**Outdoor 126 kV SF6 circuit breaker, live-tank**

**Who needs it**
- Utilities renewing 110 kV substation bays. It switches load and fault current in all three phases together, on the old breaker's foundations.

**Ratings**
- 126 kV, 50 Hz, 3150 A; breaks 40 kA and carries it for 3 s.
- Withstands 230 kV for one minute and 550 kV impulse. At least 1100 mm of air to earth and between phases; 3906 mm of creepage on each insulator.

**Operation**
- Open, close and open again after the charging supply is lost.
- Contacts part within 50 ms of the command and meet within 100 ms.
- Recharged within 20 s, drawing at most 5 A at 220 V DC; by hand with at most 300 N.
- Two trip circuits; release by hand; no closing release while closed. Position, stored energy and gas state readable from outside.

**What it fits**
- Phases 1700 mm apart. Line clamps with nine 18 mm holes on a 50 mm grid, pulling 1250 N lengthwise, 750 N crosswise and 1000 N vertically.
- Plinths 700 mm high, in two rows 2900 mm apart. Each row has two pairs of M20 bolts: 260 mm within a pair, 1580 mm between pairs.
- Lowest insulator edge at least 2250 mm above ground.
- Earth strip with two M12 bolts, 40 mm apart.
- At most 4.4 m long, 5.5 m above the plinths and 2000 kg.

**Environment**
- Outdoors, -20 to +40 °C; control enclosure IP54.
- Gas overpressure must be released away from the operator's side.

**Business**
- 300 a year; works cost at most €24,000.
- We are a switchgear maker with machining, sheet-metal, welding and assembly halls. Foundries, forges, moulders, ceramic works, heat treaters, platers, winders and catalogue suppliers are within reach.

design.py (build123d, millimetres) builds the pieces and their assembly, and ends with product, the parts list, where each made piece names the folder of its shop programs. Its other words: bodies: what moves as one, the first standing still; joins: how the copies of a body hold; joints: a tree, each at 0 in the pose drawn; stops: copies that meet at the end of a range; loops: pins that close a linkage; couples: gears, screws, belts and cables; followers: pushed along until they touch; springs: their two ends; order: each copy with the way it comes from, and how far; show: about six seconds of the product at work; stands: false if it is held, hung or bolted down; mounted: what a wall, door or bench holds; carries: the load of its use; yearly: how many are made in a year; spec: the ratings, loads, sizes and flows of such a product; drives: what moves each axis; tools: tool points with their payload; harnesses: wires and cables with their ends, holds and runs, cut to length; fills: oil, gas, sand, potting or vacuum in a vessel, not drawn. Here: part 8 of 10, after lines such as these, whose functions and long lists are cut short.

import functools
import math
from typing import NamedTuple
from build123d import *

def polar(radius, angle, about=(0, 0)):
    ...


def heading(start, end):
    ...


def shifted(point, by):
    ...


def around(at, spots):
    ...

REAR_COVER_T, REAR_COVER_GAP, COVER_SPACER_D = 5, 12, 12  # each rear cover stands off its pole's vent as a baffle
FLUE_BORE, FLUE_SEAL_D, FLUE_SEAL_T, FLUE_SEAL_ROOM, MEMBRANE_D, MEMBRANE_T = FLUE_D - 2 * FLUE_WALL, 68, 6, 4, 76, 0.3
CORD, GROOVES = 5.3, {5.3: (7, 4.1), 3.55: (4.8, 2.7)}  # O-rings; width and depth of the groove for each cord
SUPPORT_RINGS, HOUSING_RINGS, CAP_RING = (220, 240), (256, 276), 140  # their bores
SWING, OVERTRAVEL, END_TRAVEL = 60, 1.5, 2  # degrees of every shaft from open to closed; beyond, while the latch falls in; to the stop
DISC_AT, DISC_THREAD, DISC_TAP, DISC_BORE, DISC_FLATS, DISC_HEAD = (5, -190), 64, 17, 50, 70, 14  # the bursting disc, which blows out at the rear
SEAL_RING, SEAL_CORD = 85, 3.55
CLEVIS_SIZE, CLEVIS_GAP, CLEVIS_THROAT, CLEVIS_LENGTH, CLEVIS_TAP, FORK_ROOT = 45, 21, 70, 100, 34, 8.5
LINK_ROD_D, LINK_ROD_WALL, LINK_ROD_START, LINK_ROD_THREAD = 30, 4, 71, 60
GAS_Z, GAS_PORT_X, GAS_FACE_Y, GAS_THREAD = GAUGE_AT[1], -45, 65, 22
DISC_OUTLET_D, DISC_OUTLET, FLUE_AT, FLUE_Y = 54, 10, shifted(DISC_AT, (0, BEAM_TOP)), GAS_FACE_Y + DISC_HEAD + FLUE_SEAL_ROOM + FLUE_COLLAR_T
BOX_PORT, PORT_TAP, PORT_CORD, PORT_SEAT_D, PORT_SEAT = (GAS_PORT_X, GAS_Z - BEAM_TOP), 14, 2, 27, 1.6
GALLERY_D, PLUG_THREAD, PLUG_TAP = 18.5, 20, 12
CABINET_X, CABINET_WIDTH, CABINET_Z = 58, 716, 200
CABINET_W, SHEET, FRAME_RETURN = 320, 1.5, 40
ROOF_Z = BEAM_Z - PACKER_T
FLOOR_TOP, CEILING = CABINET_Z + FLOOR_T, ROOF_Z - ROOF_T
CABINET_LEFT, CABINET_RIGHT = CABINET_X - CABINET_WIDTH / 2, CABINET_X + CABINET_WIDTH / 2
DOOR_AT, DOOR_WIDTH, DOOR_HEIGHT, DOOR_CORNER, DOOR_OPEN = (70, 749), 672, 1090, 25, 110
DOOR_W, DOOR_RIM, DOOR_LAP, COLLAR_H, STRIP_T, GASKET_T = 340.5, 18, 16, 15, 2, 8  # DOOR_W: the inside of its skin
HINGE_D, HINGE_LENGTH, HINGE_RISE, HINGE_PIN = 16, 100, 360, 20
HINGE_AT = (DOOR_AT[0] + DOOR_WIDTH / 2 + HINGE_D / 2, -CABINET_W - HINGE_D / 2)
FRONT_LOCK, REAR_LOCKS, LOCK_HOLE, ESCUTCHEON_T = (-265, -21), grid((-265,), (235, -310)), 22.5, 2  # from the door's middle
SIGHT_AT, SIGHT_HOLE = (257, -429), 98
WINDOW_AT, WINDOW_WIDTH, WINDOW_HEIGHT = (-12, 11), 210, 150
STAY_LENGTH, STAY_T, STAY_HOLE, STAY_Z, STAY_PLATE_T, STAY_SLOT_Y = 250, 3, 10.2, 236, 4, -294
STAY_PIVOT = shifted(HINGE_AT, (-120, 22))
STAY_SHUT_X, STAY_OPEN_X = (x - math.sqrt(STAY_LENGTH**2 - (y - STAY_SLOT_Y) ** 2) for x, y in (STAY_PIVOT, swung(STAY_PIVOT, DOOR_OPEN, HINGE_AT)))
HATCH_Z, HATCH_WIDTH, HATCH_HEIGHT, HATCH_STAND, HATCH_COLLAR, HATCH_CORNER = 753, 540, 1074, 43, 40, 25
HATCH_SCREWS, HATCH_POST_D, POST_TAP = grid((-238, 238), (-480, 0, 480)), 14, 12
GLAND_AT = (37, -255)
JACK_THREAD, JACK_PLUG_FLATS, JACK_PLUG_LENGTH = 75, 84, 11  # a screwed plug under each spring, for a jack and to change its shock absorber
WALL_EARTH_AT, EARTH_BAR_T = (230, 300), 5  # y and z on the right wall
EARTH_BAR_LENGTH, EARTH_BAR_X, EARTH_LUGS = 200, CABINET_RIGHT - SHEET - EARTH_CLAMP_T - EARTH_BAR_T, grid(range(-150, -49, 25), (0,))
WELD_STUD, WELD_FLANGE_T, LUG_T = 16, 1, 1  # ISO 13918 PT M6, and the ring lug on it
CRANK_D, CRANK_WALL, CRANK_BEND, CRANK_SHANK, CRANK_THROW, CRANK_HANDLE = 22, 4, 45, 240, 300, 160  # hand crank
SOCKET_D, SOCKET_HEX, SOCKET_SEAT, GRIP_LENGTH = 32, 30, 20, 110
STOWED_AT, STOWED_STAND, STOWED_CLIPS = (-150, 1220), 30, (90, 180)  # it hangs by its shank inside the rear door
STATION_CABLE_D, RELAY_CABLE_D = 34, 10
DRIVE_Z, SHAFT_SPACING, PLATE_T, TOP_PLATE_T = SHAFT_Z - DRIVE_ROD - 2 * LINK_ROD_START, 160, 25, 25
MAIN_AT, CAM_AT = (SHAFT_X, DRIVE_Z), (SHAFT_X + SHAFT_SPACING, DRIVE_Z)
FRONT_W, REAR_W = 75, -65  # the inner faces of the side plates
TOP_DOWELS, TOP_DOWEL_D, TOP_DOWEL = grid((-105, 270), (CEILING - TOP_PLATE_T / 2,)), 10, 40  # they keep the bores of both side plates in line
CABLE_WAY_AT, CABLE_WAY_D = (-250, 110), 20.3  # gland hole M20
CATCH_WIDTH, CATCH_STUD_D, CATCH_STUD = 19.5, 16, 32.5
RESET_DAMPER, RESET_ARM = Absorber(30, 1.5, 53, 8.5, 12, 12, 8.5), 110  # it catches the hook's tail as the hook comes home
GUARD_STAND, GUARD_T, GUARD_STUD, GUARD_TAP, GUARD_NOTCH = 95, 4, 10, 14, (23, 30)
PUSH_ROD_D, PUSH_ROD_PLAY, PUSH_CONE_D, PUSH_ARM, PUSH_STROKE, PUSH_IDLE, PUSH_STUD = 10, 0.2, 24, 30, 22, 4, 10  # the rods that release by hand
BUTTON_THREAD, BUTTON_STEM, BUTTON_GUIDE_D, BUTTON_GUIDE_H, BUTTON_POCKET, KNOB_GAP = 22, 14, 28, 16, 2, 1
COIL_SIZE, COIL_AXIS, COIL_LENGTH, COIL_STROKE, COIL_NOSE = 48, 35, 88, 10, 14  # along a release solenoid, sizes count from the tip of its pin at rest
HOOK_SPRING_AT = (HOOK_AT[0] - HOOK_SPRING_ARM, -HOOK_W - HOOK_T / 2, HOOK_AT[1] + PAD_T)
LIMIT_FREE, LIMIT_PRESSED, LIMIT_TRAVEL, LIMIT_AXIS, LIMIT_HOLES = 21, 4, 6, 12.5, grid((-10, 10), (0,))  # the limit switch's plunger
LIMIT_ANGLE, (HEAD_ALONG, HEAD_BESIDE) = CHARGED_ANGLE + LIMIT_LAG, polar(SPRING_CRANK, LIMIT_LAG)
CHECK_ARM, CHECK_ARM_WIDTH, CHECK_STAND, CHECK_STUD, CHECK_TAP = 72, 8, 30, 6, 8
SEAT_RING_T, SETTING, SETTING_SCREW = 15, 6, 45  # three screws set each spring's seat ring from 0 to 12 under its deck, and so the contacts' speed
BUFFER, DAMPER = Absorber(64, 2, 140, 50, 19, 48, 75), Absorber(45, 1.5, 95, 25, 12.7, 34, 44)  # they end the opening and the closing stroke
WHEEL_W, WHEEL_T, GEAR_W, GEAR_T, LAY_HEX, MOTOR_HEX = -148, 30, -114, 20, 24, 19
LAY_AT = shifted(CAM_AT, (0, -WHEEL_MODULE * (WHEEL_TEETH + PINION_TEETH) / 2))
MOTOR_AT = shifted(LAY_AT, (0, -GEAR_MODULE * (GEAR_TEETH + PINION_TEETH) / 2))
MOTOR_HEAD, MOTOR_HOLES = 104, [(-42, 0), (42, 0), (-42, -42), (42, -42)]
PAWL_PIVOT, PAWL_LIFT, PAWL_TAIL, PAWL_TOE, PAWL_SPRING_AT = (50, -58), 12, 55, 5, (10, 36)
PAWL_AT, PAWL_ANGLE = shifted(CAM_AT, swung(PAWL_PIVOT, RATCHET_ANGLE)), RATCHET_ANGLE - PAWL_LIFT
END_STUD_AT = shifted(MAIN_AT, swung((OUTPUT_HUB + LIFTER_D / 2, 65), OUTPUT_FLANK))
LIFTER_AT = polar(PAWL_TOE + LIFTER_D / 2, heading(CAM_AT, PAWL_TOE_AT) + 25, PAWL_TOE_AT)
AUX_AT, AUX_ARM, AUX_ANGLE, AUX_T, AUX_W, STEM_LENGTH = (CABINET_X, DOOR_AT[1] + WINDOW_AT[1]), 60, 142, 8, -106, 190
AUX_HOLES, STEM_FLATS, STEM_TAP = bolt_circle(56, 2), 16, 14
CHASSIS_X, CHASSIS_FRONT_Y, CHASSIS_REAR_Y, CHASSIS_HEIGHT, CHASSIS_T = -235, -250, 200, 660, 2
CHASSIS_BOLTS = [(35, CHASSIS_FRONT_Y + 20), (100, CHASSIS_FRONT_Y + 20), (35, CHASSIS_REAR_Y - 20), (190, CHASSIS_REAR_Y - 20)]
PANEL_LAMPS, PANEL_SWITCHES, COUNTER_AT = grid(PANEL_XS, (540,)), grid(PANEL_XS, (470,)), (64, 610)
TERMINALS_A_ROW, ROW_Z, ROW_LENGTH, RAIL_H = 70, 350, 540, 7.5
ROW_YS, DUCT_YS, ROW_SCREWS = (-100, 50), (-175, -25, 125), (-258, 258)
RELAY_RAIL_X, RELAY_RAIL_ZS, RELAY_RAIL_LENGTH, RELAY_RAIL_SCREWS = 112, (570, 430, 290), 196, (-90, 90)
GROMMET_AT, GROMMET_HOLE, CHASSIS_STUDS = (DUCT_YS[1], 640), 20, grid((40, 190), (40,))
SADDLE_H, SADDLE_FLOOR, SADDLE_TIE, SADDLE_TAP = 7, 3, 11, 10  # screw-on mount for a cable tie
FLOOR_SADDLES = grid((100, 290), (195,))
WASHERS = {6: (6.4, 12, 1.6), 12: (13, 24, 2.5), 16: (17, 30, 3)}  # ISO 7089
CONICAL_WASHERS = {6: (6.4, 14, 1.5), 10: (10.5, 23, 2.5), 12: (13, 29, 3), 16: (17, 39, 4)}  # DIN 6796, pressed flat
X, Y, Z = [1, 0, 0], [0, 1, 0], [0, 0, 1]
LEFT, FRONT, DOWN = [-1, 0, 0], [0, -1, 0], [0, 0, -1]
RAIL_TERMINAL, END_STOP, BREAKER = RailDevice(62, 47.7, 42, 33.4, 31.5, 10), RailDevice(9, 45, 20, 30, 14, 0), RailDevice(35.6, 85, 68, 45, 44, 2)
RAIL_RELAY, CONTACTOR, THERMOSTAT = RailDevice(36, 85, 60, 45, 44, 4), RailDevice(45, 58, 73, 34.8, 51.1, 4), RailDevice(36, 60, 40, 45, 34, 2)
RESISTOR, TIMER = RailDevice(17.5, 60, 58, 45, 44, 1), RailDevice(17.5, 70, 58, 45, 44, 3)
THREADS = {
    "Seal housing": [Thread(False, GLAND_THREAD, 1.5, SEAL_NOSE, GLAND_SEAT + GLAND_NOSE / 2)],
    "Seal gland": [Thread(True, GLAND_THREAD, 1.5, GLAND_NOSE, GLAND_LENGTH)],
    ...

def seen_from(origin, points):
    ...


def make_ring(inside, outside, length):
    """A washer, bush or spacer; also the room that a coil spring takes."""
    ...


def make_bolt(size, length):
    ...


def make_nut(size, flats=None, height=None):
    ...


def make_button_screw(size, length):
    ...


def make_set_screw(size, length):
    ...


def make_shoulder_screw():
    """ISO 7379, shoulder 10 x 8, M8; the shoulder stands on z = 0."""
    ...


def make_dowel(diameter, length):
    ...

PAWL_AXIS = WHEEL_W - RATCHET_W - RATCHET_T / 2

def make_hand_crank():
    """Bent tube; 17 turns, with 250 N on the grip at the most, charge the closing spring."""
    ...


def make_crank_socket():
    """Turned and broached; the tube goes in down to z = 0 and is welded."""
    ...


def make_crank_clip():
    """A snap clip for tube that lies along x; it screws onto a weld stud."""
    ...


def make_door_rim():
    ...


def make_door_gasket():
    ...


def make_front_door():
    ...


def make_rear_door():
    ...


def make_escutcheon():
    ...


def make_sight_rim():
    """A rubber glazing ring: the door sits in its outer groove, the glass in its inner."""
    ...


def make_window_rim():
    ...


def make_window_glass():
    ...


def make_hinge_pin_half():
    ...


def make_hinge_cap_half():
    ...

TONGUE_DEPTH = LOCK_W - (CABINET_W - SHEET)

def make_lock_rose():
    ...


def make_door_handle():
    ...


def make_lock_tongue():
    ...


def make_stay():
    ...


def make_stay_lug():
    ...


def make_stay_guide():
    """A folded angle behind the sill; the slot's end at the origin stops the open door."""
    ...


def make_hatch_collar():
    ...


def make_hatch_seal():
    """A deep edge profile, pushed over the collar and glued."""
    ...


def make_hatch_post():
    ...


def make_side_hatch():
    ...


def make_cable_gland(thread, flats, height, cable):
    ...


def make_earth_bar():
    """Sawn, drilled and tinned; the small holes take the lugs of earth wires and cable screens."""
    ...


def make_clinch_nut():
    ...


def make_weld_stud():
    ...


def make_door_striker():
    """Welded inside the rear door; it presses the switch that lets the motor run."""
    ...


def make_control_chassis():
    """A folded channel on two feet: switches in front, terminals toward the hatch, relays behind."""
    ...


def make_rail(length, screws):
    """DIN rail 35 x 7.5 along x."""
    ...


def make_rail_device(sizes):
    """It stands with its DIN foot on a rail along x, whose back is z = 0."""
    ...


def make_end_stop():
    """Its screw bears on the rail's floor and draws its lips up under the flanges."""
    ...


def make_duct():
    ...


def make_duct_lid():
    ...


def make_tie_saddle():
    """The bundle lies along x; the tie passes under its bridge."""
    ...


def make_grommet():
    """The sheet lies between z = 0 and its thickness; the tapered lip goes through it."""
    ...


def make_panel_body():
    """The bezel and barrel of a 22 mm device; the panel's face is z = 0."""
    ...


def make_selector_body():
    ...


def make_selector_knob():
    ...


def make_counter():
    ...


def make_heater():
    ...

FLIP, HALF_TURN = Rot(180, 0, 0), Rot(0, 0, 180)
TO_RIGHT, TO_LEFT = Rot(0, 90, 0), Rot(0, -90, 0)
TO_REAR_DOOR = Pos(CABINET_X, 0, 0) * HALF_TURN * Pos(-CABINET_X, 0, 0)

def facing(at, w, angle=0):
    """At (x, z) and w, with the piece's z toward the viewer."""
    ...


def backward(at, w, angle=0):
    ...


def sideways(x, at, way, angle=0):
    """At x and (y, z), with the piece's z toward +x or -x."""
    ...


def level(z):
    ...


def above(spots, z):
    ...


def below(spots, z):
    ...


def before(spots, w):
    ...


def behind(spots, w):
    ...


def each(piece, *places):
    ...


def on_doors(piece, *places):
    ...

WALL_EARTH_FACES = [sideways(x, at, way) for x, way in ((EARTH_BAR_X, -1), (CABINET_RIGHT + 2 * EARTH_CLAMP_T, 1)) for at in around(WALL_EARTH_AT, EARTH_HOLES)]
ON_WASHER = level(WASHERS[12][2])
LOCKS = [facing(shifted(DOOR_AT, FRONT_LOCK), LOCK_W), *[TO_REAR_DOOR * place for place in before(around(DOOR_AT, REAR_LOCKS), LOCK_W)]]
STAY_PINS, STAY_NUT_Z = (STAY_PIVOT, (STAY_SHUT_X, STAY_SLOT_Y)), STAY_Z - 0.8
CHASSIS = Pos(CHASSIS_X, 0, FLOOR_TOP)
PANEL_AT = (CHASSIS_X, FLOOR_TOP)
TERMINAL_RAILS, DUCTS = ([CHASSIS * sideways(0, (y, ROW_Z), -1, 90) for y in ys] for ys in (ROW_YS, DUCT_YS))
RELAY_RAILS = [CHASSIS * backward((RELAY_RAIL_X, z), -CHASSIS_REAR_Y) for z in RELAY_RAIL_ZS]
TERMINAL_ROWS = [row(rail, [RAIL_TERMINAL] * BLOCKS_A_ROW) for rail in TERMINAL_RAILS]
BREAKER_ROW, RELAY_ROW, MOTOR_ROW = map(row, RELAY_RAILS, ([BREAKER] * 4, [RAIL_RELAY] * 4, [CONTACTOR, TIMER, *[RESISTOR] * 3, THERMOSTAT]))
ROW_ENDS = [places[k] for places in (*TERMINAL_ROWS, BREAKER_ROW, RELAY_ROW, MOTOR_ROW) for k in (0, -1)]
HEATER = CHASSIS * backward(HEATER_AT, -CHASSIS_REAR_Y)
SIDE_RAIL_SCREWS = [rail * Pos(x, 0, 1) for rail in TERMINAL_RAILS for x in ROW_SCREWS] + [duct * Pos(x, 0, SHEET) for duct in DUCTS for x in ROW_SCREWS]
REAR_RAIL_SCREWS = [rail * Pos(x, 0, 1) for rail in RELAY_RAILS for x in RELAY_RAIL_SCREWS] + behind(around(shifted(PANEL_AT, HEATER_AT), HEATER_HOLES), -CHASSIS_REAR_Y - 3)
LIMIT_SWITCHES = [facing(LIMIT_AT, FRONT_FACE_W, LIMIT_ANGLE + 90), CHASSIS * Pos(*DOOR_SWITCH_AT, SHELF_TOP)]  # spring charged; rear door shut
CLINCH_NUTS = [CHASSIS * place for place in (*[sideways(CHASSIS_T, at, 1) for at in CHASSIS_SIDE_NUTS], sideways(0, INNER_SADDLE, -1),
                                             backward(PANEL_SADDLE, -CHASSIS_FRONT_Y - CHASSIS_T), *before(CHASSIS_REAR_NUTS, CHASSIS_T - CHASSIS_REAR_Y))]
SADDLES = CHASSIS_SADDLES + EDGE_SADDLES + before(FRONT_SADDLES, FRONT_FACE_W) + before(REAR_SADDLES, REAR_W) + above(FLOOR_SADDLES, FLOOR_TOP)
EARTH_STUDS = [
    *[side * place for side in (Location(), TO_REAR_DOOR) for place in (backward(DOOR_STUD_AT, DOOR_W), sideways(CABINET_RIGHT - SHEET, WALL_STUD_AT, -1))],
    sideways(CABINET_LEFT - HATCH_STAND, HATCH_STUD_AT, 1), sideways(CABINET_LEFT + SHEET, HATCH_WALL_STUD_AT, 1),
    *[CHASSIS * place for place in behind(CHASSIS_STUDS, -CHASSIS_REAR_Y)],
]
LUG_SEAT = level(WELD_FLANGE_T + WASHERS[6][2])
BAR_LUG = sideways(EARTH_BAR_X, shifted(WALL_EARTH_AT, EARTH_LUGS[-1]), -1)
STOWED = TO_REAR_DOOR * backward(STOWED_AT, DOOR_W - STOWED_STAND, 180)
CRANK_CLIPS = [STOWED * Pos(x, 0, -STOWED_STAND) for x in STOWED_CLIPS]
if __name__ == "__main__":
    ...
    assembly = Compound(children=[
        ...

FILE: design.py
        facing(DOOR_AT, DOOR_W) * make_front_door(),  # Front door-1
        TO_REAR_DOOR * facing(DOOR_AT, DOOR_W) * make_rear_door(),  # Rear door-1
        *on_doors(make_door_rim(), facing(DOOR_AT, DOOR_W - DOOR_RIM)),  # Door rim
        *on_doors(make_door_gasket(), facing(DOOR_AT, DOOR_W - GASKET_T)),  # Door gasket
        *on_doors(make_hinge_pin_half(), *[Pos(*HINGE_AT, DOOR_AT[1] + s * HINGE_RISE) for s in (-1, 1)]),  # Hinge pin half
        *on_doors(make_hinge_cap_half(), *[Pos(*HINGE_AT, DOOR_AT[1] + s * HINGE_RISE) for s in (-1, 1)]),  # Hinge cap half

        *on_doors(make_stay_lug(), Pos(*STAY_PIVOT, STAY_Z)),  # Stay lug
        *on_doors(make_stay_guide(), Pos(STAY_OPEN_X, STAY_SLOT_Y, STAY_Z)),  # Stay guide
        *on_doors(make_stay(), Pos(*STAY_PIVOT, STAY_Z + STAY_PLATE_T + 0.2) * Rot(0, 0, heading(*STAY_PINS))),  # Stay
        *on_doors(make_shoulder_screw(), *above(STAY_PINS, STAY_NUT_Z)),  # Stay screw
        *on_doors(make_nut(8), *below(STAY_PINS, STAY_NUT_Z)),  # Stay nut
        LOCKS[0] * level(-ESCUTCHEON_T) * make_escutcheon(),  # Escutcheon-1
        *each(make_ring(LOCK_HOLE, 62, ESCUTCHEON_T), *[place * level(-ESCUTCHEON_T) for place in LOCKS[1:]]),  # Lock pad
        *each(make_lock_rose(), *LOCKS),  # Lock rose
        *each(make_door_handle(), *LOCKS),  # Door handle
        *each(make_nut(22, 27, 5), *[place * level(-ESCUTCHEON_T - SHEET) * FLIP for place in LOCKS]),  # Lock nut
        *each(make_lock_tongue(), *[place * level(-TONGUE_DEPTH) for place in LOCKS]),  # Lock tongue
        facing(shifted(DOOR_AT, SIGHT_AT), DOOR_W) * make_sight_rim(),  # Sight rim-1
        facing(shifted(DOOR_AT, SIGHT_AT), DOOR_W - 1) * make_dowel(SIGHT_HOLE - 6, 4),  # Sight glass-1
        TO_REAR_DOOR * facing(shifted(DOOR_AT, WINDOW_AT), DOOR_W) * make_window_rim(),  # Window rim-1
        TO_REAR_DOOR * facing(shifted(DOOR_AT, WINDOW_AT), DOOR_W - 1) * make_window_glass(),  # Window glass-1
        sideways(CABINET_LEFT, (0, HATCH_Z), -1) * make_hatch_collar(),  # Hatch collar-1
        sideways(CABINET_LEFT, (0, HATCH_Z), -1) * make_hatch_seal(),  # Hatch seal-1
        *each(make_hatch_post(), *[sideways(CABINET_LEFT, at, -1) for at in around((0, HATCH_Z), HATCH_SCREWS)]),  # Hatch post
        sideways(CABINET_LEFT - HATCH_STAND, (0, HATCH_Z), -1) * make_side_hatch(),  # Side hatch-1
        *each(make_button_screw(6, 12), *[sideways(CABINET_LEFT - HATCH_STAND - SHEET, at, -1) for at in around((0, HATCH_Z), HATCH_SCREWS)]),  # Hatch screw
        Pos(*GLAND_AT, CABINET_Z) * FLIP * make_cable_gland(63, 68, 40, STATION_CABLE_D),  # Floor gland-1
        Pos(*GLAND_AT, FLOOR_TOP) * make_nut(63, 70, 6),  # Floor gland nut-1
        Pos(*CABLE_WAY_AT, CEILING) * FLIP * make_cable_gland(20, 24, 26, RELAY_CABLE_D),  # Roof gland-1
        Pos(*CABLE_WAY_AT, ROOF_Z) * make_nut(20, 26, 5),  # Roof gland nut-1
        sideways(EARTH_BAR_X, WALL_EARTH_AT, 1) * make_earth_bar(),  # Earth bar-1
        *each(ON_WASHER * make_bolt(12, 60), *WALL_EARTH_FACES[:2]),  # Wall earth bolt
        *each(make_weld_stud(), *EARTH_STUDS, *CRANK_CLIPS),  # Weld stud
        *each(level(WELD_FLANGE_T) * make_ring(*WASHERS[6]), *EARTH_STUDS),  # Earth stud washer
        *each(LUG_SEAT * level(LUG_T) * make_nut(6), *EARTH_STUDS),  # Earth stud nut
        BAR_LUG * level(LUG_T) * make_bolt(6, 10),  # Earth bar screw-1
        LIMIT_SWITCHES[1] * backward((0, LIMIT_AXIS), LIMIT_PRESSED - LIMIT_FREE) * make_door_striker(),  # Door striker-1
        STOWED * make_hand_crank(),  # Hand crank-1
        STOWED * TO_RIGHT * make_crank_socket(),  # Crank socket-1
        STOWED * Pos(CRANK_SHANK + CRANK_HANDLE, CRANK_THROW) * TO_LEFT * make_ring(CRANK_D, CRANK_D + 8, GRIP_LENGTH),  # Crank grip-1
        *each(make_crank_clip(), *CRANK_CLIPS),  # Crank clip

        CHASSIS * make_control_chassis(),  # Control chassis-1
        *each(make_bolt(8, 16), *below(around((CHASSIS_X, 0), CHASSIS_BOLTS), CABINET_Z)),  # Chassis bolt
        *each(make_nut(8), *above(around((CHASSIS_X, 0), CHASSIS_BOLTS), FLOOR_TOP + CHASSIS_T)),  # Chassis nut
        *each(make_rail(ROW_LENGTH, ROW_SCREWS), *TERMINAL_RAILS),  # Terminal rail
        *each(make_rail(RELAY_RAIL_LENGTH, RELAY_RAIL_SCREWS), *RELAY_RAILS),  # Relay rail
        *each(make_duct(), *DUCTS),  # Wiring duct
        *each(make_duct_lid(), *DUCTS),  # Duct lid
        *each(make_button_screw(5, 8), *SIDE_RAIL_SCREWS, *REAR_RAIL_SCREWS),  # Rail screw
        *each(make_rail_device(RAIL_TERMINAL), *[place for places in TERMINAL_ROWS for place in places[1:-1]]),  # Rail terminal
        *each(make_rail_device(BREAKER), *BREAKER_ROW[1:-1]),  # Miniature breaker
        *each(make_rail_device(RAIL_RELAY), *RELAY_ROW[1:-1]),  # Control relay
        MOTOR_ROW[1] * make_rail_device(CONTACTOR),  # Motor contactor-1
        MOTOR_ROW[2] * make_rail_device(TIMER),  # Run-time relay-1
        MOTOR_ROW[6] * make_rail_device(THERMOSTAT),  # Heater controller-1
        *each(make_rail_device(RESISTOR), *MOTOR_ROW[3:6]),  # Coil resistor
        *each(make_end_stop(), *ROW_ENDS),  # End stop
        *each(make_set_screw(4, 25), *[place * level(26) for place in ROW_ENDS]),  # End stop screw
        *each(make_panel_body(), *before(around(PANEL_AT, PANEL_LAMPS[:1]), -CHASSIS_FRONT_Y)),  # Open lamp
        *each(make_panel_body(), *before(around(PANEL_AT, PANEL_LAMPS[1:]), -CHASSIS_FRONT_Y)),  # Closed lamp
        *each(make_selector_body(), *before(around(PANEL_AT, PANEL_SWITCHES), -CHASSIS_FRONT_Y)),  # Selector body
        *each(make_selector_knob(), *before(around(PANEL_AT, PANEL_SWITCHES), -CHASSIS_FRONT_Y)),  # Selector knob
        *each(make_nut(22, 27, 5), *behind(around(PANEL_AT, PANEL_LAMPS + PANEL_SWITCHES), -CHASSIS_FRONT_Y - CHASSIS_T)),  # Panel nut
        facing(shifted(PANEL_AT, COUNTER_AT), -CHASSIS_FRONT_Y) * make_counter(),  # Operation counter-1
        HEATER * make_heater(),  # Heater-1
        CHASSIS * sideways(0, GROMMET_AT, 1) * make_grommet(),  # Grommet-1
        *each(make_clinch_nut(), *CLINCH_NUTS),  # Clinch nut
        *each(make_tie_saddle(), *SADDLES),  # Tie saddle
        *each(level(SADDLE_FLOOR) * make_button_screw(5, 10), *SADDLES),  # Saddle screw
        *each(make_nut(5), *below(FLOOR_SADDLES, CABINET_Z)),  # Saddle nut
    ])


# ======== Product: pieces

STEEL, STRONG_STEEL, C45, ALLOY, CASE_STEEL = "mild steel S235", "structural steel S355", "steel C45", "alloy steel 42CrMo4", "case-hardening steel 16MnCr5"
STAINLESS, ALUMINIUM, CAST_ALUMINIUM, CHROME_COPPER = "stainless steel 304", "aluminium 6061-T6", "aluminium A356", "copper CuCr1Zr"
BEAM_PAINT, LEG_PAINT, WHITE, GREY, GLAZE = "#eef1f5 paint", "#d9dfe8 paint", "#f7f7f7 paint", "#c4c6c9 paint", "#3d302f paint"
TIN = "tin-plated steel"
ZINC, BLACK, SILVER, RUBBER = "zinc steel", "blackened steel", "nickel-plated", "black rubber"


def thread(male, diameter, pitch, start, end, at=(0, 0)):
    return {"male": male, "d": diameter, "pitch": pitch, "from": [*at, start], "to": [*at, end]}


def made(material, finish, *names):
    return {name: {"folder": name.lower().replace(" ", "_"), "material": material, "finish": finish} for name in names}


def standard(designation, *names, **more):
    return {name: {"bought": designation, **more} for name in names}


def unit(sold_as, material, finish, grams, *threads, **more):
    return {"bought": sold_as, "material": material, "finish": finish, "grams": grams, **({"threads": list(threads)} if threads else {}), **more}


def bush(size, grams):
    return unit(f"wrapped composite bush {size}", "mild steel strip with sintered bronze and PTFE lining", "tin-plated steel", grams)


RELAY = "SF6 density relay with dial and check valve, alarm 0.52 MPa, two lockouts 0.50 MPa"
MOTOR = "right-angle DC gear motor 220 V 600 W, 75 rpm, 65 N m, with backstop"
LARGE_ABSORBER = "industrial shock absorber M64 x 2, stroke 50, 1700 N m"
SMALL_ABSORBER = "high-capacity industrial shock absorber M45 x 1.5, stroke 25, 870 N m, self-compensating for 80 to 310 kg"
SHORT_ABSORBER = "short-stroke industrial shock absorber M30 x 1.5, stroke 8.5, 33 N m"
DRIVE_BEARING = "cylindrical roller bearing NJ209, 45 x 85 x 19, 69.5 kN"
LAY_BEARING = "cylindrical roller bearing NJ206, 30 x 62 x 16, 44 kN"
OUTER_POLE_BEARING = "full complement cylindrical roller bearing NCF3008, 40 x 68 x 21, 57.2 kN"
FREEWHEEL = "roller freewheel ASNU 45, 45 x 100 x 36, 707 N m"
AUXILIARY = "rotary auxiliary switch, 10 NO 10 NC, 220 V DC 2 A"
LIMIT = "limit switch 31 wide, plunger, 1 NC 1 NO, 240 V 3 A"
MICROSWITCH = "snap-action microswitch V3, plunger, 16 A 250 V, tabs 4.8"
HINGE = "stainless weld-on bullet hinge 16 x 100, 90 kg a pair"
LOCK = "quarter-turn cabinet lock with L-handle and key"
SELECTOR = "selector switch 22 mm, 3 positions, 220 V DC"
PIPE_CLIP = "P-clip 10 mm, band 15 wide, rubber-lined steel, M6"
DUCT = "slotted wiring duct 40 x 50 with lid"
FLAMEPROOF = "PA6-GF30 V0"

PIECES = {
    **made(STEEL, BEAM_PAINT, "Beam", "Centre plate", "End cover", "Inner bottom cover", "Outer bottom cover", "Gas bracket", "Clip bracket"),
    **made(STRONG_STEEL, BEAM_PAINT, "Cross plate", "Beam rib", "Seat bar"),
    **made("rubber EPDM", RUBBER, "Green cover gasket", "Rear cover gasket", "Filling cover gasket", "Box gasket"),
    **made(STEEL, LEG_PAINT, "Foot", "Foot rail", "Anchor plate", "Leg", "Long gusset", "Short gusset", "Towing eye"),
    **made(STRONG_STEEL, LEG_PAINT, "Foot rib", "Head plate"),
    **made(STEEL, "#7fc4c6 paint", "Green cover"),
    **made(STEEL, "#1e1e24 paint", "Rear cover", "Filling cover", "Vent flange", "Vent tube", "Vent collar"),
    **made(ALUMINIUM, BEAM_PAINT, "Gauge bezel"),
    **made("copper ETP", TIN, "Earth clamp", "Earth bar", "Bonding angle"),
    **made("copper", "copper", "Left gas pipe", "Middle gas pipe", "Right gas pipe"),
    **made("porcelain", GLAZE, "Support porcelain", "Interrupter porcelain"),
    **made("cement", "#6f6f70 paint", "Support cement", "Interrupter cement"),  # bare grey cement
    **made(CAST_ALUMINIUM, GREY, "Interrupter flange", "Top cap"),
    **made(CAST_ALUMINIUM, "#dfe1e5 paint", "Support flange", "Crank box"),
    **made(CAST_ALUMINIUM, SILVER, "Lower support"),
    **made(ALUMINIUM, TIN, "Middle plate", "Top flange", "Top terminal", "Lower terminal"),
    **made(ALUMINIUM, "aluminium", "Seal housing", "Gas block", "Piston", "Partition", "Chamber sleeve"),
    **made(ALUMINIUM, SILVER, "Puffer cylinder", "Moving contact", "Contact seat"),
    **made(ALUMINIUM, "aluminium", "Support tube", "Contact shield", "Front plate", "Rear plate", "Top plate", "Opening plate", "Pointer stem"),
    **made("aluminium 7075-T6", "aluminium", "Rod fitting"),
    **made(CHROME_COPPER, SILVER, "Finger crown"),
    **made(CHROME_COPPER, "copper", "Arcing pin", "Arcing tulip", "Nozzle ring"),
    **made("tungsten-copper contact", "bronze", "Tulip tip", "Arcing tip"),
    **made("PTFE", "white plastic", "Main nozzle", "Auxiliary nozzle"),
    **made("filament-wound GRP", "#b9b070 plastic", "Insulating rod"),
    **made("brass C360", "brass", "Thrust ring", "Seal gland", "Button guide", "Crank spacer"),
    **made(STAINLESS, "stainless steel", "Valve plate", "Relief plate", "Stay"),
    **made("spring steel", BLACK, "Relief spring", "Latch spring", "Return spring", "Button spring"),
    **made("spring steel", BLACK, "Closing spring", "Opening spring"),  # 51CrV4, coiled hot, ends ground, shot-peened and preset
    **made(ALLOY, "chrome", "Pole shaft"),
    **made(ALLOY, BLACK, "Main shaft", "Camshaft", "Layshaft", "Inner crank", "Rod pin", "Trip latch shaft", "Closing latch shaft", "Stop rod"),
    **made(ALLOY, BLACK, "Link pin", "Long link pin", "Pawl pin", "Roller lever", "Output lever", "Spring crank", "Pawl lifter", "Overtravel stop"),
    **made(CASE_STEEL, BLACK, "Roller pin", "Cam roller", "Cam", "Closing latch", "Pawl", "Ratchet disc"),
    **made("case-hardening steel 20MnCr5", BLACK, "Trip latch", "Half shaft"),
    **made(CASE_STEEL, BLACK, "Charging wheel", "Lay pinion", "Lay gear", "Motor pinion"),
    **made(C45, "steel", "Actuating rod", "Rod eye"),
    **made(C45, ZINC, "Main spacer", "Cam spacer", "Clevis", "Left hand clevis", "Release lever", "Trip lever", "Stop collar", "Closing plate", "Latch spring pad", "Latch spring post"),
    **made(C45, ZINC, "Backstop housing", "Reset stop", "Latch stop arm"),
    **made(STRONG_STEEL, ZINC, "Outer lever", "Middle lever", "Coupling rod", "Drive rod", "Closing rod", "Opening bar", "Hand crank", "Crank socket", "Closing seat ring", "Opening seat ring"),
    **made(STRONG_STEEL, "#77797d paint", "Closing deck", "Opening deck", "Closing tube", "Opening tube", "Buffer flange", "Buffer base", "Damper flange", "Damper base"),
    **made(STEEL, ZINC, "Release spring seat", "Pawl spring seat", "Auxiliary lever", "Auxiliary link"),
    **made("aluminium 5052-H32", "#f2b500 paint", "Charge flag"),
    **made("steel DC01", "#c0281e paint", "Position pointer"),
    **made("aluminium 5052-H32", "aluminium", "Position dial", "Roof packer"),
    **made(STAINLESS, WHITE, "Roof", "Cabinet floor", "Door frame", "Right wall", "Left wall", "Door collar", "Front door", "Rear door", "Door rim", "Stay lug", "Stay guide", "Hatch collar", "Hatch post", "Side hatch", "Door striker"),
    **made(STAINLESS, "#e4e4e8 paint", "Escutcheon"),
    **made(STEEL, ZINC, "Coil yoke", "Interlock lever"),
    **made("free-cutting steel 11SMnPb30", "nickel-plated", "Coil core", "Coil plunger"),
    **made("phenolic laminate", "#7a4a26 plastic", "Coil bobbin"),
    **made("copper winding", "copper", "Release coil"),
    **made("stainless steel 303", "stainless steel", "Push pin", "Push rod"),
    **made("PC", "clear", "Front guard", "Spring guard"),
    **made("steel DC01", "#e8b90f paint", "Gear guard"),
    **made("galvanised steel DX51D", ZINC, "Control chassis"),
    **standard("ISO7380 M5x8", "Rail screw"),
    **standard("ISO7380 M5x10", "Saddle screw"),
    **standard("CLINCH M5", "Clinch nut"),
    **standard("ISO7380 M5x12", "Lamp screw"),
    **standard("ISO7380 M6x10", "Flag screw"),
    **standard("ISO7380 M6x12", "Cover screw", "Hatch screw", "Pipe clip screw", "Pointer screw", "Guard screw", material=STAINLESS, finish="stainless steel"),
    **standard("ISO7380 M6x30", "Vent screw", material=STAINLESS, finish="stainless steel"),
    **standard("ISO4762 M3x16", "Latch switch screw"),
    **standard("ISO4762 M4x40", "Limit switch screw"),
    **standard("ISO4762 M5x16", "Coil screw"),
    **standard("ISO4035 M12", "Core nut"),
    **standard("DIN6799 4", "Push pin clip", flexible=True),
    **standard("ISO4762 M6x16", "Small end screw"),
    **standard("ISO4762 M6x35", "Auxiliary switch screw"),
    **standard("ISO4762 M8x25", "Seal housing screw"),
    **standard("ISO4762 M8x35", "Stem screw"),
    **standard("ISO4762 M8x40", "Motor screw"),
    **standard("ISO4762 M8x45", "Pawl seat screw"),
    **standard("ISO4762 M8x60", "Gas block screw", "Spring seat screw"),
    **standard("ISO4762 M10x30", "Buffer screw"),
    **standard("ISO4762 M10x40", "Deck screw", "Backstop screw"),
    **standard("ISO4762 M10x45", "Front plate screw", "Rear plate screw"),
    **standard("ISO4017 M6x10", "Earth bar screw"),
    **standard("ISO4017 M8x16", "Pin bolt", "Cabinet bolt", "Chassis bolt"),
    **standard("ISO4017 M10x20", "Lever bolt", "Layshaft bolt"),
    **standard("ISO4017 M10x30", "Cap bolt"),
    **standard("ISO4017 M10x50", "Pinch bolt"),
    **standard("ISO4017 M12x20", "Bonding screw"),
    **standard("ISO4017 M12x25", "Shaft bolt"),
    **standard("ISO4017 M12x30", "Bonding bolt"),
    **standard("ISO4017 M12x40", "Top terminal bolt"),
    **standard(f"ISO4017 M12x{SETTING_SCREW}", "Setting screw"),
    **standard("ISO4017 M12x50", "Foot earth bolt"),
    **standard("ISO4017 M12x60", "Wall earth bolt"),
    **standard("ISO4017 M16x40", "Hanger bolt"),
    **standard("ISO4017 M16x45", "Box bolt"),
    **standard("ISO4017 M16x50", "Leg bolt", "Lower terminal bolt"),
    **standard("ISO4017 M16x55", "Base bolt"),
    **standard("ISO4017 M16x60", "Top bolt"),
    **standard("ISO4017 M16x80", "Middle bolt", "Long top bolt"),
    **standard("ISO4026 M4x25", "End stop screw"),
    **standard("ISO4026 M6x8", "Pinion set screw"),
    **standard(f"ISO2338 {TOP_DOWEL_D}x{TOP_DOWEL}", "Plate dowel"),
    **standard("ISO4032 M4", "Door switch nut"),
    **standard("ISO4032 M5", "Saddle nut", material=STAINLESS, finish="stainless steel"),
    **standard("ISO4032 M6", "Earth stud nut"),
    **standard("ISO4032 M8", "Chassis nut", "Stay nut"),
    **standard("ISO4032 M12", "Earth nut", "Setting nut"),
    **standard("ISO4032 M16", "Leg nut", "Arcing pin nut"),
    **standard("ISO4035 M30x2", "Clevis nut"),
    **standard("ISO7089 M6", "Earth stud washer"),
    **standard("ISO7089 M12", "Earth washer"),
    **standard("ISO7089 M16", "Frame washer", "Flange washer", "Arcing pin washer", "Catch washer"),
    **standard(f"ORING {SUPPORT_RINGS[0]}x{CORD}", "Support inner O-ring", material="rubber EPDM"),
    **standard(f"ORING {SUPPORT_RINGS[1]}x{CORD}", "Support outer O-ring", material="rubber EPDM"),
    **standard(f"ORING {HOUSING_RINGS[0]}x{CORD}", "Interrupter inner O-ring", material="rubber EPDM"),
    **standard(f"ORING {HOUSING_RINGS[1]}x{CORD}", "Interrupter outer O-ring", material="rubber EPDM"),
    **standard(f"ORING {CAP_RING}x{CORD}", "Cap O-ring", material="rubber EPDM"),
    **standard(f"ORING {SEAL_RING}x{SEAL_CORD}", "Housing O-ring", material="rubber EPDM"),
    **standard(f"ORING {GAS_THREAD}x{PORT_CORD}", "Port O-ring", material="rubber EPDM"),
    "Top terminal washer": unit("conical spring washer DIN 6796 M12, stainless", "stainless spring steel 301", "stainless steel", 12),
    "Lower terminal washer": unit("conical spring washer DIN 6796 M16, stainless", "stainless spring steel 301", "stainless steel", 30),
    "Gallery plug": unit("taper pipe plug DIN 906 M20 x 1.5", "steel", ZINC, 18, thread(True, PLUG_THREAD, 1.5, 0, -10)),
    "Pipe clip": unit(PIPE_CLIP, "zinc steel", ZINC, 6.5, flexible=True),
    "Pipe clip liner": unit(PIPE_CLIP, "rubber EPDM", RUBBER, 1.5, flexible=True),
    "Rod eye dowel": unit("slotted spring pin ISO 8752 6 x 36, heavy duty, 26.04 kN", "spring steel", BLACK, 4.8),
    "Lower support screw": unit("cap screw M10 x 40 with captive conical washer, DIN 6900-5", "steel", ZINC, 39, thread(True, 10, 1.5, -5, CONICAL_WASHERS[10][2] - 40)),
    "Crown screw": unit("cap screw M6 x 25 with captive conical washer, DIN 6900-5", "steel", ZINC, 8.7, thread(True, 6, 1, -3, CONICAL_WASHERS[6][2] - 25)),
    "Seal circlip": unit("internal circlip DIN 472 68 x 2.5", "spring steel", BLACK, 18, flexible=True),
    "Pin clip": unit("E-clip DIN 6799 15", "spring steel", BLACK, 3.4, flexible=True),
    "Left hand nut": unit("thin hexagon nut M30 x 2, left-hand", "steel", ZINC, 125, thread(False, LINK_ROD_D, 2, 0, 15)),
    "Backstop key": unit("parallel key DIN6885 A 14 x 9 x 32, steel C45", C45, "steel", 29),
    "Small end washer": unit("large washer ISO 7093 M6 x 18", "steel", ZINC, 3),
    "Pin washer": unit("penny washer M8 x 30", "steel", ZINC, 8),
    "Lever washer": unit("penny washer M10 x 40", "steel", ZINC, 23),
    "Layshaft washer": unit("large washer ISO 7093 M10 x 30", "steel", ZINC, 12),
    "Shaft washer": unit("penny washer M12 x 50", "steel", ZINC, 43),
    **dict.fromkeys(("Link screw", "Interlock screw"), unit("shoulder screw ISO 7379 10 x 8, M8", "steel", BLACK, 18, thread(True, 8, 1.25, 0, -8))),
    "Stay screw": unit("shoulder screw ISO 7379 10 x 8, M8, zinc-plated", "steel", ZINC, 18, thread(True, 8, 1.25, 0, -8)),
    "Fitting dowel": unit("slotted spring pin ISO 8752 8 x 50, heavy duty, 42.76 kN", "spring steel", BLACK, 11.2),
    "Crank dowel": unit("slotted spring pin ISO 8752 8 x 70, heavy duty, 42.76 kN", "spring steel", BLACK, 15.8),
    "Closing latch dowel": unit("slotted spring pin ISO 8752 5 x 28, heavy duty, 17.54 kN", "spring steel", BLACK, 2.6),
    "Lifting eye": unit("eye bolt DIN580 M16, 700 kg, stainless A2", STAINLESS, "stainless steel", 280, thread(True, 16, 2, 0, -27)),
    "Rod pin circlip": unit("external circlip DIN 471 16 x 1", "spring steel", BLACK, 1, flexible=True),
    "Valve circlip": unit("external circlip DIN 471 60 x 2", "spring steel", BLACK, 13, flexible=True),
    "Link bush": bush("20 x 23 x 20", 15),
    "Release bush": bush("16 x 18 x 20", 8),
    "Latch bush": bush("35 x 39 x 20", 35),
    "Crank pin bush": bush("30 x 34 x 20", 30),
    "Wheel bush": bush("45 x 50 x 50", 140),
    "Roller needle bearing": unit("needle roller bearing with machined ring NK 40/30, 40 x 50 x 30, 97 kN static", "bearing steel", "steel", 125),
    "Catch roller": unit("stud-type track roller KRV35, full complement", "bearing steel", "steel", 170, thread(True, CATCH_STUD_D, 1.5, 17 - CATCH_STUD, -CATCH_STUD)),
    "Seal disc spring": unit("disc spring 50 x 36, 3 high as pressed", "spring steel", BLACK, 15),
    "Shaft packing": unit("chevron packing set 35 x 50 x 19", "rubber EPDM", RUBBER, 22),
    "Contact band": unit("louvre contact band for bore 134, silvered, 2000 A", "beryllium copper", SILVER, 15, flexible=True),
    "Piston ring": unit("split PTFE guide ring 134 x 12 x 1.5", "PTFE", "white plastic", 16, flexible=True),
    "Rod guide ring": unit("split PTFE guide ring 40 x 43 x 15", "PTFE", "white plastic", 6, flexible=True),
    "Garter spring": unit("garter spring, coil 4, wire 0.9, free bore 102", "stainless spring steel 301", "stainless steel", 18, flexible=True),
    "Tulip garter spring": unit("garter spring, coil 4, wire 0.9, free bore 24", "stainless spring steel 301", "stainless steel", 5, flexible=True),
    "Adsorbent cartridge": unit("molecular sieve cartridge 110 x 110", "aluminium", "aluminium", 900, thread(True, 10, 1.5, 0, 15)),
    "Gauge glass": unit("sight glass 154 x 4", "glass", "clear", 186),
    "Gauge gasket": unit("flat gasket 142 x 156 x 1.5", "rubber EPDM", RUBBER, 5),
    "Breather": unit("breather vent M40 x 1.5", "PA6", "#707070 plastic", 45, thread(True, 40, 1.5, 0, -14)),
    "Breather nut": unit("lock nut M40 x 1.5", "PA6", "#707070 plastic", 6, thread(False, 40, 1.5, 0, 6)),
    "Block union": unit("compression union M22 x 1.5 for 10 mm pipe", "brass", "brass", 170, thread(True, GAS_THREAD, 1.5, 0, -12)),
    "Pole coupling": unit("self-sealing SF6 coupling DN8, M22 x 1.5, for 10 mm pipe", "brass", "brass", 180, thread(True, GAS_THREAD, 1.5, 0, -12)),
    "Filling valve": unit("self-sealing SF6 filling valve DN8 with cap", "brass", "brass", 420, thread(True, GAS_THREAD, 1.5, 0, -12)),
    "Density relay": unit(RELAY, STAINLESS, "#e8e8ea paint", 1100, thread(True, GAS_THREAD, 1.5, 0, -12)),
    "Density relay rim": unit(RELAY, STAINLESS, "#3a3a3e paint", 120),
    "Density relay scale": unit(RELAY, "aluminium", "#3a3a3e paint", 3),
    "Motor case": unit(MOTOR, "aluminium", "#5f7280 paint", 8500, *[thread(False, 8, 1.25, 0, 18, at) for at in MOTOR_HOLES]),
    "Motor shaft": unit(MOTOR, "steel", "steel", 500),
    "Buffer body": unit(LARGE_ABSORBER, "steel", BLACK, 2408, thread(True, BUFFER.thread, BUFFER.pitch, *BUFFER.threaded)),
    "Buffer rod": unit(LARGE_ABSORBER, "hardened steel", "chrome", 562),
    "Damper body": unit(SMALL_ABSORBER, "steel", BLACK, 808, thread(True, DAMPER.thread, DAMPER.pitch, *DAMPER.threaded)),
    "Damper rod": unit(SMALL_ABSORBER, "hardened steel", "chrome", 165),
    "Damper nut": unit("lock nut M45 x 1.5", "steel", BLACK, 85, thread(False, DAMPER.thread, DAMPER.pitch, 0, 10)),
    "Reset damper body": unit(SHORT_ABSORBER, "steel", BLACK, 154, thread(True, RESET_DAMPER.thread, RESET_DAMPER.pitch, *RESET_DAMPER.threaded)),
    "Reset damper rod": unit(SHORT_ABSORBER, "hardened steel", "chrome", 28),
    "Reset damper nut": unit("lock nut M30 x 1.5", "steel", BLACK, 34, thread(False, RESET_DAMPER.thread, RESET_DAMPER.pitch, 0, 6)),
    "Backstop inner": unit(FREEWHEEL, "bearing steel 100Cr6", "ground steel", 780),
    "Backstop outer": unit(FREEWHEEL, "bearing steel 100Cr6", "ground steel", 570),
    "Drive bearing inner": unit(DRIVE_BEARING, "bearing steel 100Cr6", "ground steel", 250),
    "Drive bearing outer": unit(DRIVE_BEARING, "bearing steel 100Cr6", "ground steel", 185),
    "Layshaft bearing inner": unit(LAY_BEARING, "bearing steel 100Cr6", "ground steel", 115),
    "Layshaft bearing outer": unit(LAY_BEARING, "bearing steel 100Cr6", "ground steel", 90),
    "Box bearing inner": unit("needle bearing inner ring IR 25 x 29 x 20", "bearing steel 100Cr6", "ground steel", 26),
    "Box bearing outer": unit("needle roller bearing with machined ring NK 29/20, 29 x 38 x 20, 37 kN static", "bearing steel 100Cr6", "ground steel", 55),
    "Seal bearing inner": unit(OUTER_POLE_BEARING, "bearing steel 100Cr6", "ground steel", 190),
    "Seal bearing outer": unit(OUTER_POLE_BEARING, "bearing steel 100Cr6", "ground steel", 120),
    "Bursting disc": unit("bursting disc DN50, 1.1 MPa, in a screw-in holder M64 x 2 with sealing ring and outlet spigot", STAINLESS, "stainless steel", 425, thread(True, DISC_THREAD, 2, 0, 2 - DISC_TAP)),
    "Vent seal": unit(f"EPDM foam ring {DISC_OUTLET_D} x {FLUE_SEAL_D} x {FLUE_SEAL_T}", "foam", RUBBER, 1.3),
    "Vent membrane": unit(f"self-adhesive polyester foil disc {MEMBRANE_D}", "PET", "white plastic", 2),
    "Cover spacer": unit(f"spacer sleeve M6, {COVER_SPACER_D} x {REAR_COVER_GAP}, stainless", STAINLESS, "stainless steel", 7.5),
    "Latch switch post": unit(f"hexagon spacer M3 x {CHECK_STAND}, male and female", "steel", ZINC, 6, thread(True, 3, 0.5, 0, -CHECK_STUD), thread(False, 3, 0.5, CHECK_STAND, CHECK_STAND - CHECK_TAP)),
    "Guard post": unit(f"hexagon spacer M6 x {GUARD_STAND}, male and female", "steel", ZINC, 60, thread(True, 6, 1, 0, -GUARD_STUD), thread(False, 6, 1, GUARD_STAND, GUARD_STAND - GUARD_TAP)),
    "Throw bumper": unit("elastomer spring ISO 10069, 50 x 17 x 40, polyurethane 90 Shore A", "polyurethane rubber", "#d9a514 plastic", 85),
    "Interlock washer": unit("thrust washer 10 x 20 x 1.5", "phosphor bronze", "bronze", 3),
    "Crank washer": unit("composite thrust washer 32 x 54 x 1.5", "mild steel strip with sintered bronze and PTFE lining", TIN, 16),
    "Closing slide ring": unit("split PTFE guide ring for bore 184, 10 x 1.5", "PTFE", "white plastic", 19, flexible=True),
    "Opening slide ring": unit("split PTFE guide ring for bore 174, 10 x 1.5", "PTFE", "white plastic", 18, flexible=True),
    "Button nut": unit("lock nut M22 x 1.5", "steel", ZINC, 9, thread(False, BUTTON_THREAD, 1.5, 0, 5)),
    "Trip knob": unit("mushroom knob 36 with steel stud M6 x 10, red", "bakelite", "#c0281e plastic", 18, thread(True, 6, 1, 0, -PUSH_STUD)),
    "Close knob": unit("mushroom knob 36 with steel stud M6 x 10, green", "bakelite", "#1f9d45 plastic", 18, thread(True, 6, 1, 0, -PUSH_STUD)),
    "Auxiliary switch": unit(AUXILIARY, "melamine", "#e6e0cf plastic", 650, *[thread(False, 6, 1, 0, 13, at) for at in AUX_HOLES]),
    "Auxiliary switch shaft": unit(AUXILIARY, "steel", ZINC, 130, thread(True, 8, 1.25, AUX_W - REAR_W, AUX_W - REAR_W - 12)),
    "Limit switch": unit(LIMIT, FLAMEPROOF, "#30343a plastic", 90),
    "Limit switch plunger": unit(LIMIT, "steel", "steel", 8),
    "Latch switch": unit(MICROSWITCH, "PBT", "black plastic", 6.1),
    "Latch switch plunger": unit(MICROSWITCH, "PBT", "#c0281e plastic", 0.1),
    "Cabinet lamp": unit("LED cabinet lamp 230 V 5 W with motion switch", "PC", "white plastic", 120),
    "Hinge pin half": unit(f"{HINGE}, pin half with brass washer", STAINLESS, "stainless steel", 85),
    "Hinge cap half": unit(f"{HINGE}, greased cap half", STAINLESS, "stainless steel", 65),
    "Lock rose": unit(LOCK, "zinc", "chrome", 130, thread(True, 22, 1.5, 0, -20)),
    "Door handle": unit(LOCK, "zinc", "chrome", 230),
    "Lock nut": unit(LOCK, "steel", ZINC, 10, thread(False, 22, 1.5, 0, 5)),
    "Lock tongue": unit(LOCK, "steel", ZINC, 40),
    "Lock pad": unit("sealing washer 22 x 62 x 2", "PA6", "black plastic", 6),
    "Door gasket": unit("self-adhesive EPDM foam strip 12 x 8", "foam", RUBBER, 55),
    "Roof seal": unit("self-adhesive EPDM foam strip 12 x 3", "foam", RUBBER, 13),
    "Frame seal": unit("self-adhesive EPDM foam strip 12 x 6", "foam", RUBBER, 10),
    "Floor plug": unit("blanking plug M75 x 1.5, IP68", "PA6", "light grey plastic", 45, thread(True, JACK_THREAD, 1.5, 0, -JACK_PLUG_LENGTH)),
    "Floor plug nut": unit("lock nut M75 x 1.5", "PA6", "light grey plastic", 14, thread(False, JACK_THREAD, 1.5, 0, 6)),
    "Hatch seal": unit("EPDM edge seal 12 x 44", "rubber EPDM", RUBBER, 1100),
    "Sight rim": unit("rubber glazing ring for hole 98", "rubber EPDM", "#c8c8c8 plastic", 40),
    "Sight glass": unit("sight glass 92 x 4", "glass", "clear", 66),
    "Window rim": unit("rubber glazing frame for hole 210 x 150", "rubber EPDM", RUBBER, 95),
    "Window glass": unit("toughened glass 204 x 144 x 4", "glass", "clear", 290),
    "Floor gland": unit("cable gland M63 x 1.5, IP68", "PA6", "black plastic", 110, thread(True, 63, 1.5, 0, -11)),
    "Floor gland nut": unit("lock nut M63 x 1.5", "PA6", "black plastic", 12, thread(False, 63, 1.5, 0, 6)),
    "Roof gland": unit("cable gland M20 x 1.5, IP68", "PA6", "black plastic", 12, thread(True, 20, 1.5, 0, -11)),
    "Roof gland nut": unit("lock nut M20 x 1.5", "PA6", "black plastic", 2, thread(False, 20, 1.5, 0, 5)),
    "Weld stud": unit("weld stud M6 x 16, ISO 13918 PT, stainless A2", STAINLESS, "stainless steel", 3.3, thread(True, 6, 1, WELD_STUD, 2)),
    "Crank grip": unit(f"rubber grip {CRANK_D} x {GRIP_LENGTH}", "rubber EPDM", RUBBER, 42),

    "Crank clip": unit(f"snap clip for {CRANK_D} mm tube, with thread M6", "PA6", "#55585c plastic", 7, thread(False, 6, 1, 3, STOWED_STAND - CRANK_D / 2)),
    "Tie saddle": unit("screw-on cable tie mount 25 x 14, M5", "PA6", "white plastic", 2),
    "Grommet": unit("push-in EPDM cable grommet, hole 20, bore 15", "rubber EPDM", RUBBER, 2),
    "Terminal rail": unit(f"DIN rail 35 x 7.5, {ROW_LENGTH} long", "steel", ZINC, 190),
    "Relay rail": unit(f"DIN rail 35 x 7.5, {RELAY_RAIL_LENGTH} long", "steel", ZINC, 70),
    "Wiring duct": unit(DUCT, "PVC", "#8b8d90 plastic", 130),
    "Duct lid": unit(DUCT, "PVC", "#8b8d90 plastic", 55),
    "Rail terminal": unit("rail terminals 4 mm2 32 A, block of 10", FLAMEPROOF, "light grey plastic", 87),
    "End stop": unit("screw end stop for 35 mm rail", FLAMEPROOF, "#55585c plastic", 10, thread(False, 4, 0.7, 7.5, 27.5)),
    "Miniature breaker": unit("circuit breaker 2-pole C6 250 V DC", FLAMEPROOF, "white plastic", 220),
    "Control relay": unit("rail relay, 2 changeover with blow-out magnets, 5 A at 220 V DC, coil 220 V DC", FLAMEPROOF, "light grey plastic", 110),
    "Run-time relay": unit("rail on-delay timer relay, 2 changeover, 24 to 240 V DC, set to 25 s", FLAMEPROOF, "light grey plastic", 65),
    "Motor contactor": unit("contactor 3-pole 9 A, coil 220 V DC", FLAMEPROOF, "light grey plastic", 230),
    "Heater controller": unit("rail thermostat and hygrostat 230 V", FLAMEPROOF, "light grey plastic", 70),
    "Coil resistor": unit("wirewound rail resistor 82 ohm 25 W, 400 W for 1 s", FLAMEPROOF, "light grey plastic", 60),
    "Open lamp": unit("signal lamp 22 mm, green, 220 V", "PC", "#1f9d45 plastic", 25, thread(True, 22, 1.5, 0, -15)),
    "Closed lamp": unit("signal lamp 22 mm, red, 220 V", "PC", "#c0281e plastic", 25, thread(True, 22, 1.5, 0, -15)),
    "Selector body": unit(SELECTOR, FLAMEPROOF, "chrome", 55, thread(True, 22, 1.5, 0, -15)),
    "Selector knob": unit(SELECTOR, FLAMEPROOF, "black plastic", 6),
    "Panel nut": unit("lock nut M22 x 1.5", "PA6", "black plastic", 2, thread(False, 22, 1.5, 0, 5)),
    "Operation counter": unit("impulse counter, 6 digits, 220 V DC", "PC", "black plastic", 60),
    "Heater": unit("cabinet heater 230 V 100 W with thermal cut-out", "aluminium", "aluminium", 480),
}

for name, threads in {
    **{name: [thread(t.male, t.d, t.pitch, t.start, t.end) for t in threads] for name, threads in THREADS.items()},
    **dict.fromkeys(("Clevis", "Left hand clevis"), [thread(False, LINK_ROD_D, 2, CLEVIS_LENGTH, CLEVIS_LENGTH - CLEVIS_TAP)]),
    "Front plate": [thread(False, 12, 1.75, 0, PLATE_T, *seen_from(MAIN_AT, [END_STUD_AT]))],
    "Rear plate": [thread(False, 12, 1.75, 0, PLATE_T, *seen_from(MAIN_AT, [LIFTER_AT]))],
    "Top plate": [thread(False, 12, 1.75, 0, TOP_PLATE_T, HOOK_SPRING_AT[:2])],
}.items():
    PIECES[name]["threads"] = threads


# ======== Product: bodies, joins and joints

PHASES = {1: "A", 2: "B", 3: "C"}
DOORS = {1: "front", 2: "rear"}
RELEASES = {1: "trip coil 1", 2: "trip coil 2", 3: "closing coil"}
HAND_RELEASES = {1: ("trip button", "Trip knob-1"), 2: ("close button", "Close knob-1")}


def numbered(name, *numbers):
    return [f"{name}-{n}" for n in numbers]


def lot(name, count, k=1):
    """The k-th lot of so many copies of a piece."""
    return numbered(name, *range((k - 1) * count + 1, k * count + 1))


def serial(name, lowest, highest):
    return numbered(name, *range(lowest, highest + 1))


def kth(k, *names):
    """The k-th copy of each of these pieces."""
    return [f"{name}-{k}" for name in names]


def spot(at, w):
    return [at[0], -w, at[1]]


def point_of(place):
    return list(place.position)


def hinge(name, on, at, axis, **more):
    return {"name": name, "type": "hinge", "on": on, "moves": name, "at": at, "axis": axis, **more}


def slide(name, on, at, axis, travel, **more):
    return {"name": name, "type": "slide", "on": on, "moves": name, "at": at, "axis": axis, "range": travel, **more}


def pinned(first, second, at):
    return {"between": [first, second], "at": at, "axis": Y}


def joins(how, base, others):
    return [[other, base, how] for other in others]


def pin_set(*numbers):
    return [copy for name in ("Link pin", "Pin washer", "Pin bolt") for copy in numbered(name, *numbers)]


def rod_ends(k):
    return kth(k, "Clevis nut", "Clevis", "Left hand nut", "Left hand clevis")


RELEASE_SWING, LIMIT_WAY = 14, spot(polar(1, LIMIT_ANGLE), 0)
# "after" names one way to free each shaft: the close button serves as well as the closing coil, and trip coil 2 or the trip button as well as trip coil 1
CAM_FREE = {"closing coil": COIL_STROKE, "main shaft": END_TRAVEL}
OPENED = {"trip coil 1": COIL_STROKE, "main shaft": -SWING}

BODIES = {
    "frame": ["Beam-1"],
    "main shaft": kth(1, "Main shaft", "Main spacer", "Roller pin", "Output lever", "Shaft washer", "Shaft bolt", "Auxiliary lever", "Link screw")
    + lot("Roller lever", 2) + lot("Drive bearing inner", 2) + ["Link bush-6", "Small end washer-3", "Small end screw-3"],
    "cam roller": ["Cam roller-1"] + lot("Roller needle bearing", 2),
    "drive rod": ["Drive rod-1"] + rod_ends(3) + pin_set(5),
    "coupling rod A": ["Coupling rod-1"] + rod_ends(1) + pin_set(1, 2),
    "coupling rod C": ["Coupling rod-2"] + rod_ends(2) + pin_set(3, 4),
    "opening bars": lot("Opening bar", 2) + lot("Long link pin", 2) + lot("Pin clip", 2),
    "opening plate": kth(1, "Opening plate", "Opening slide ring"),
    "buffer": ["Buffer rod-1"],
    "damper": ["Damper rod-1"],
    "reset damper": ["Reset damper rod-1"],
    "charging wheel": kth(1, "Charging wheel", "Wheel bush", "Pawl pin", "Pawl spring seat", "Pawl seat screw"),
    "camshaft": kth(1, "Camshaft", "Cam spacer", "Cam", "Catch washer", "Catch roller", "Spring crank", "Crank washer", "Crank dowel", "Ratchet disc")
    + kth(1, "Backstop key", "Backstop inner") + kth(4, "Lever washer", "Lever bolt") + kth(2, "Shaft washer", "Shaft bolt") + lot("Drive bearing inner", 2, 2),
    "pawl": ["Pawl-1"],
    "layshaft": kth(1, "Layshaft", "Lay pinion", "Lay gear", "Layshaft washer", "Layshaft bolt") + lot("Layshaft bearing inner", 2),
    "motor": kth(1, "Motor shaft", "Motor pinion", "Pinion set screw"),
    "closing rod": ["Closing rod-1", "Crank pin bush-1", "Link bush-7"],
    "closing plate": kth(1, "Closing plate", "Closing slide ring", "Charge flag") + lot("Flag screw", 2) + pin_set(6),
    "trip latch": kth(1, "Trip latch", "Trip latch shaft", "Latch spring pad"),
    "half shaft": kth(1, "Half shaft", "Trip lever", "Small end washer", "Small end screw"),
    "closing latch": kth(1, "Closing latch shaft", "Closing latch", "Closing latch dowel", "Latch stop arm", "Release lever") + kth(2, "Closing latch dowel", "Small end washer", "Small end screw"),
    **{name: kth(k, "Coil plunger", "Push pin", "Push pin clip") for k, name in RELEASES.items()},
    **{name: [f"Push rod-{k}", knob] for k, (name, knob) in HAND_RELEASES.items()},
    "interlock": ["Interlock lever-1"],
    "limit switch": ["Limit switch plunger-1"],
    "door switch": ["Limit switch plunger-2"],
    "latch switch": ["Latch switch plunger-1"],
    "auxiliary link": ["Auxiliary link-1"],
    "auxiliary switch": kth(1, "Auxiliary switch shaft", "Pointer stem", "Position pointer", "Pointer screw") + kth(2, "Auxiliary lever", "Link screw"),
    "local-remote selector": ["Selector knob-1"],
    "open-close switch": ["Selector knob-2"],
}

# Seen from the front, the main and pole shafts close clockwise, and the camshaft turns anticlockwise.
JOINTS = [
    hinge("charging wheel", "frame", spot(CAM_AT, WHEEL_W + 25), FRONT, after=CAM_FREE | {"camshaft": 0}),
    hinge("camshaft", "charging wheel", spot(CAM_AT, WHEEL_W + 25), FRONT, after=CAM_FREE | {"charging wheel": 0}, holds_by=["Catch roller-1", "Closing latch-1"]),  # it runs ahead of the wheel while the breaker closes
    hinge("pawl", "charging wheel", spot(PAWL_AT, WHEEL_W - PAWL_AXIS), Y, range=[-PAWL_LIFT, 14]),
    hinge("layshaft", "frame", spot(LAY_AT, 0), FRONT),
    hinge("motor", "frame", spot(MOTOR_AT, REAR_W), FRONT),
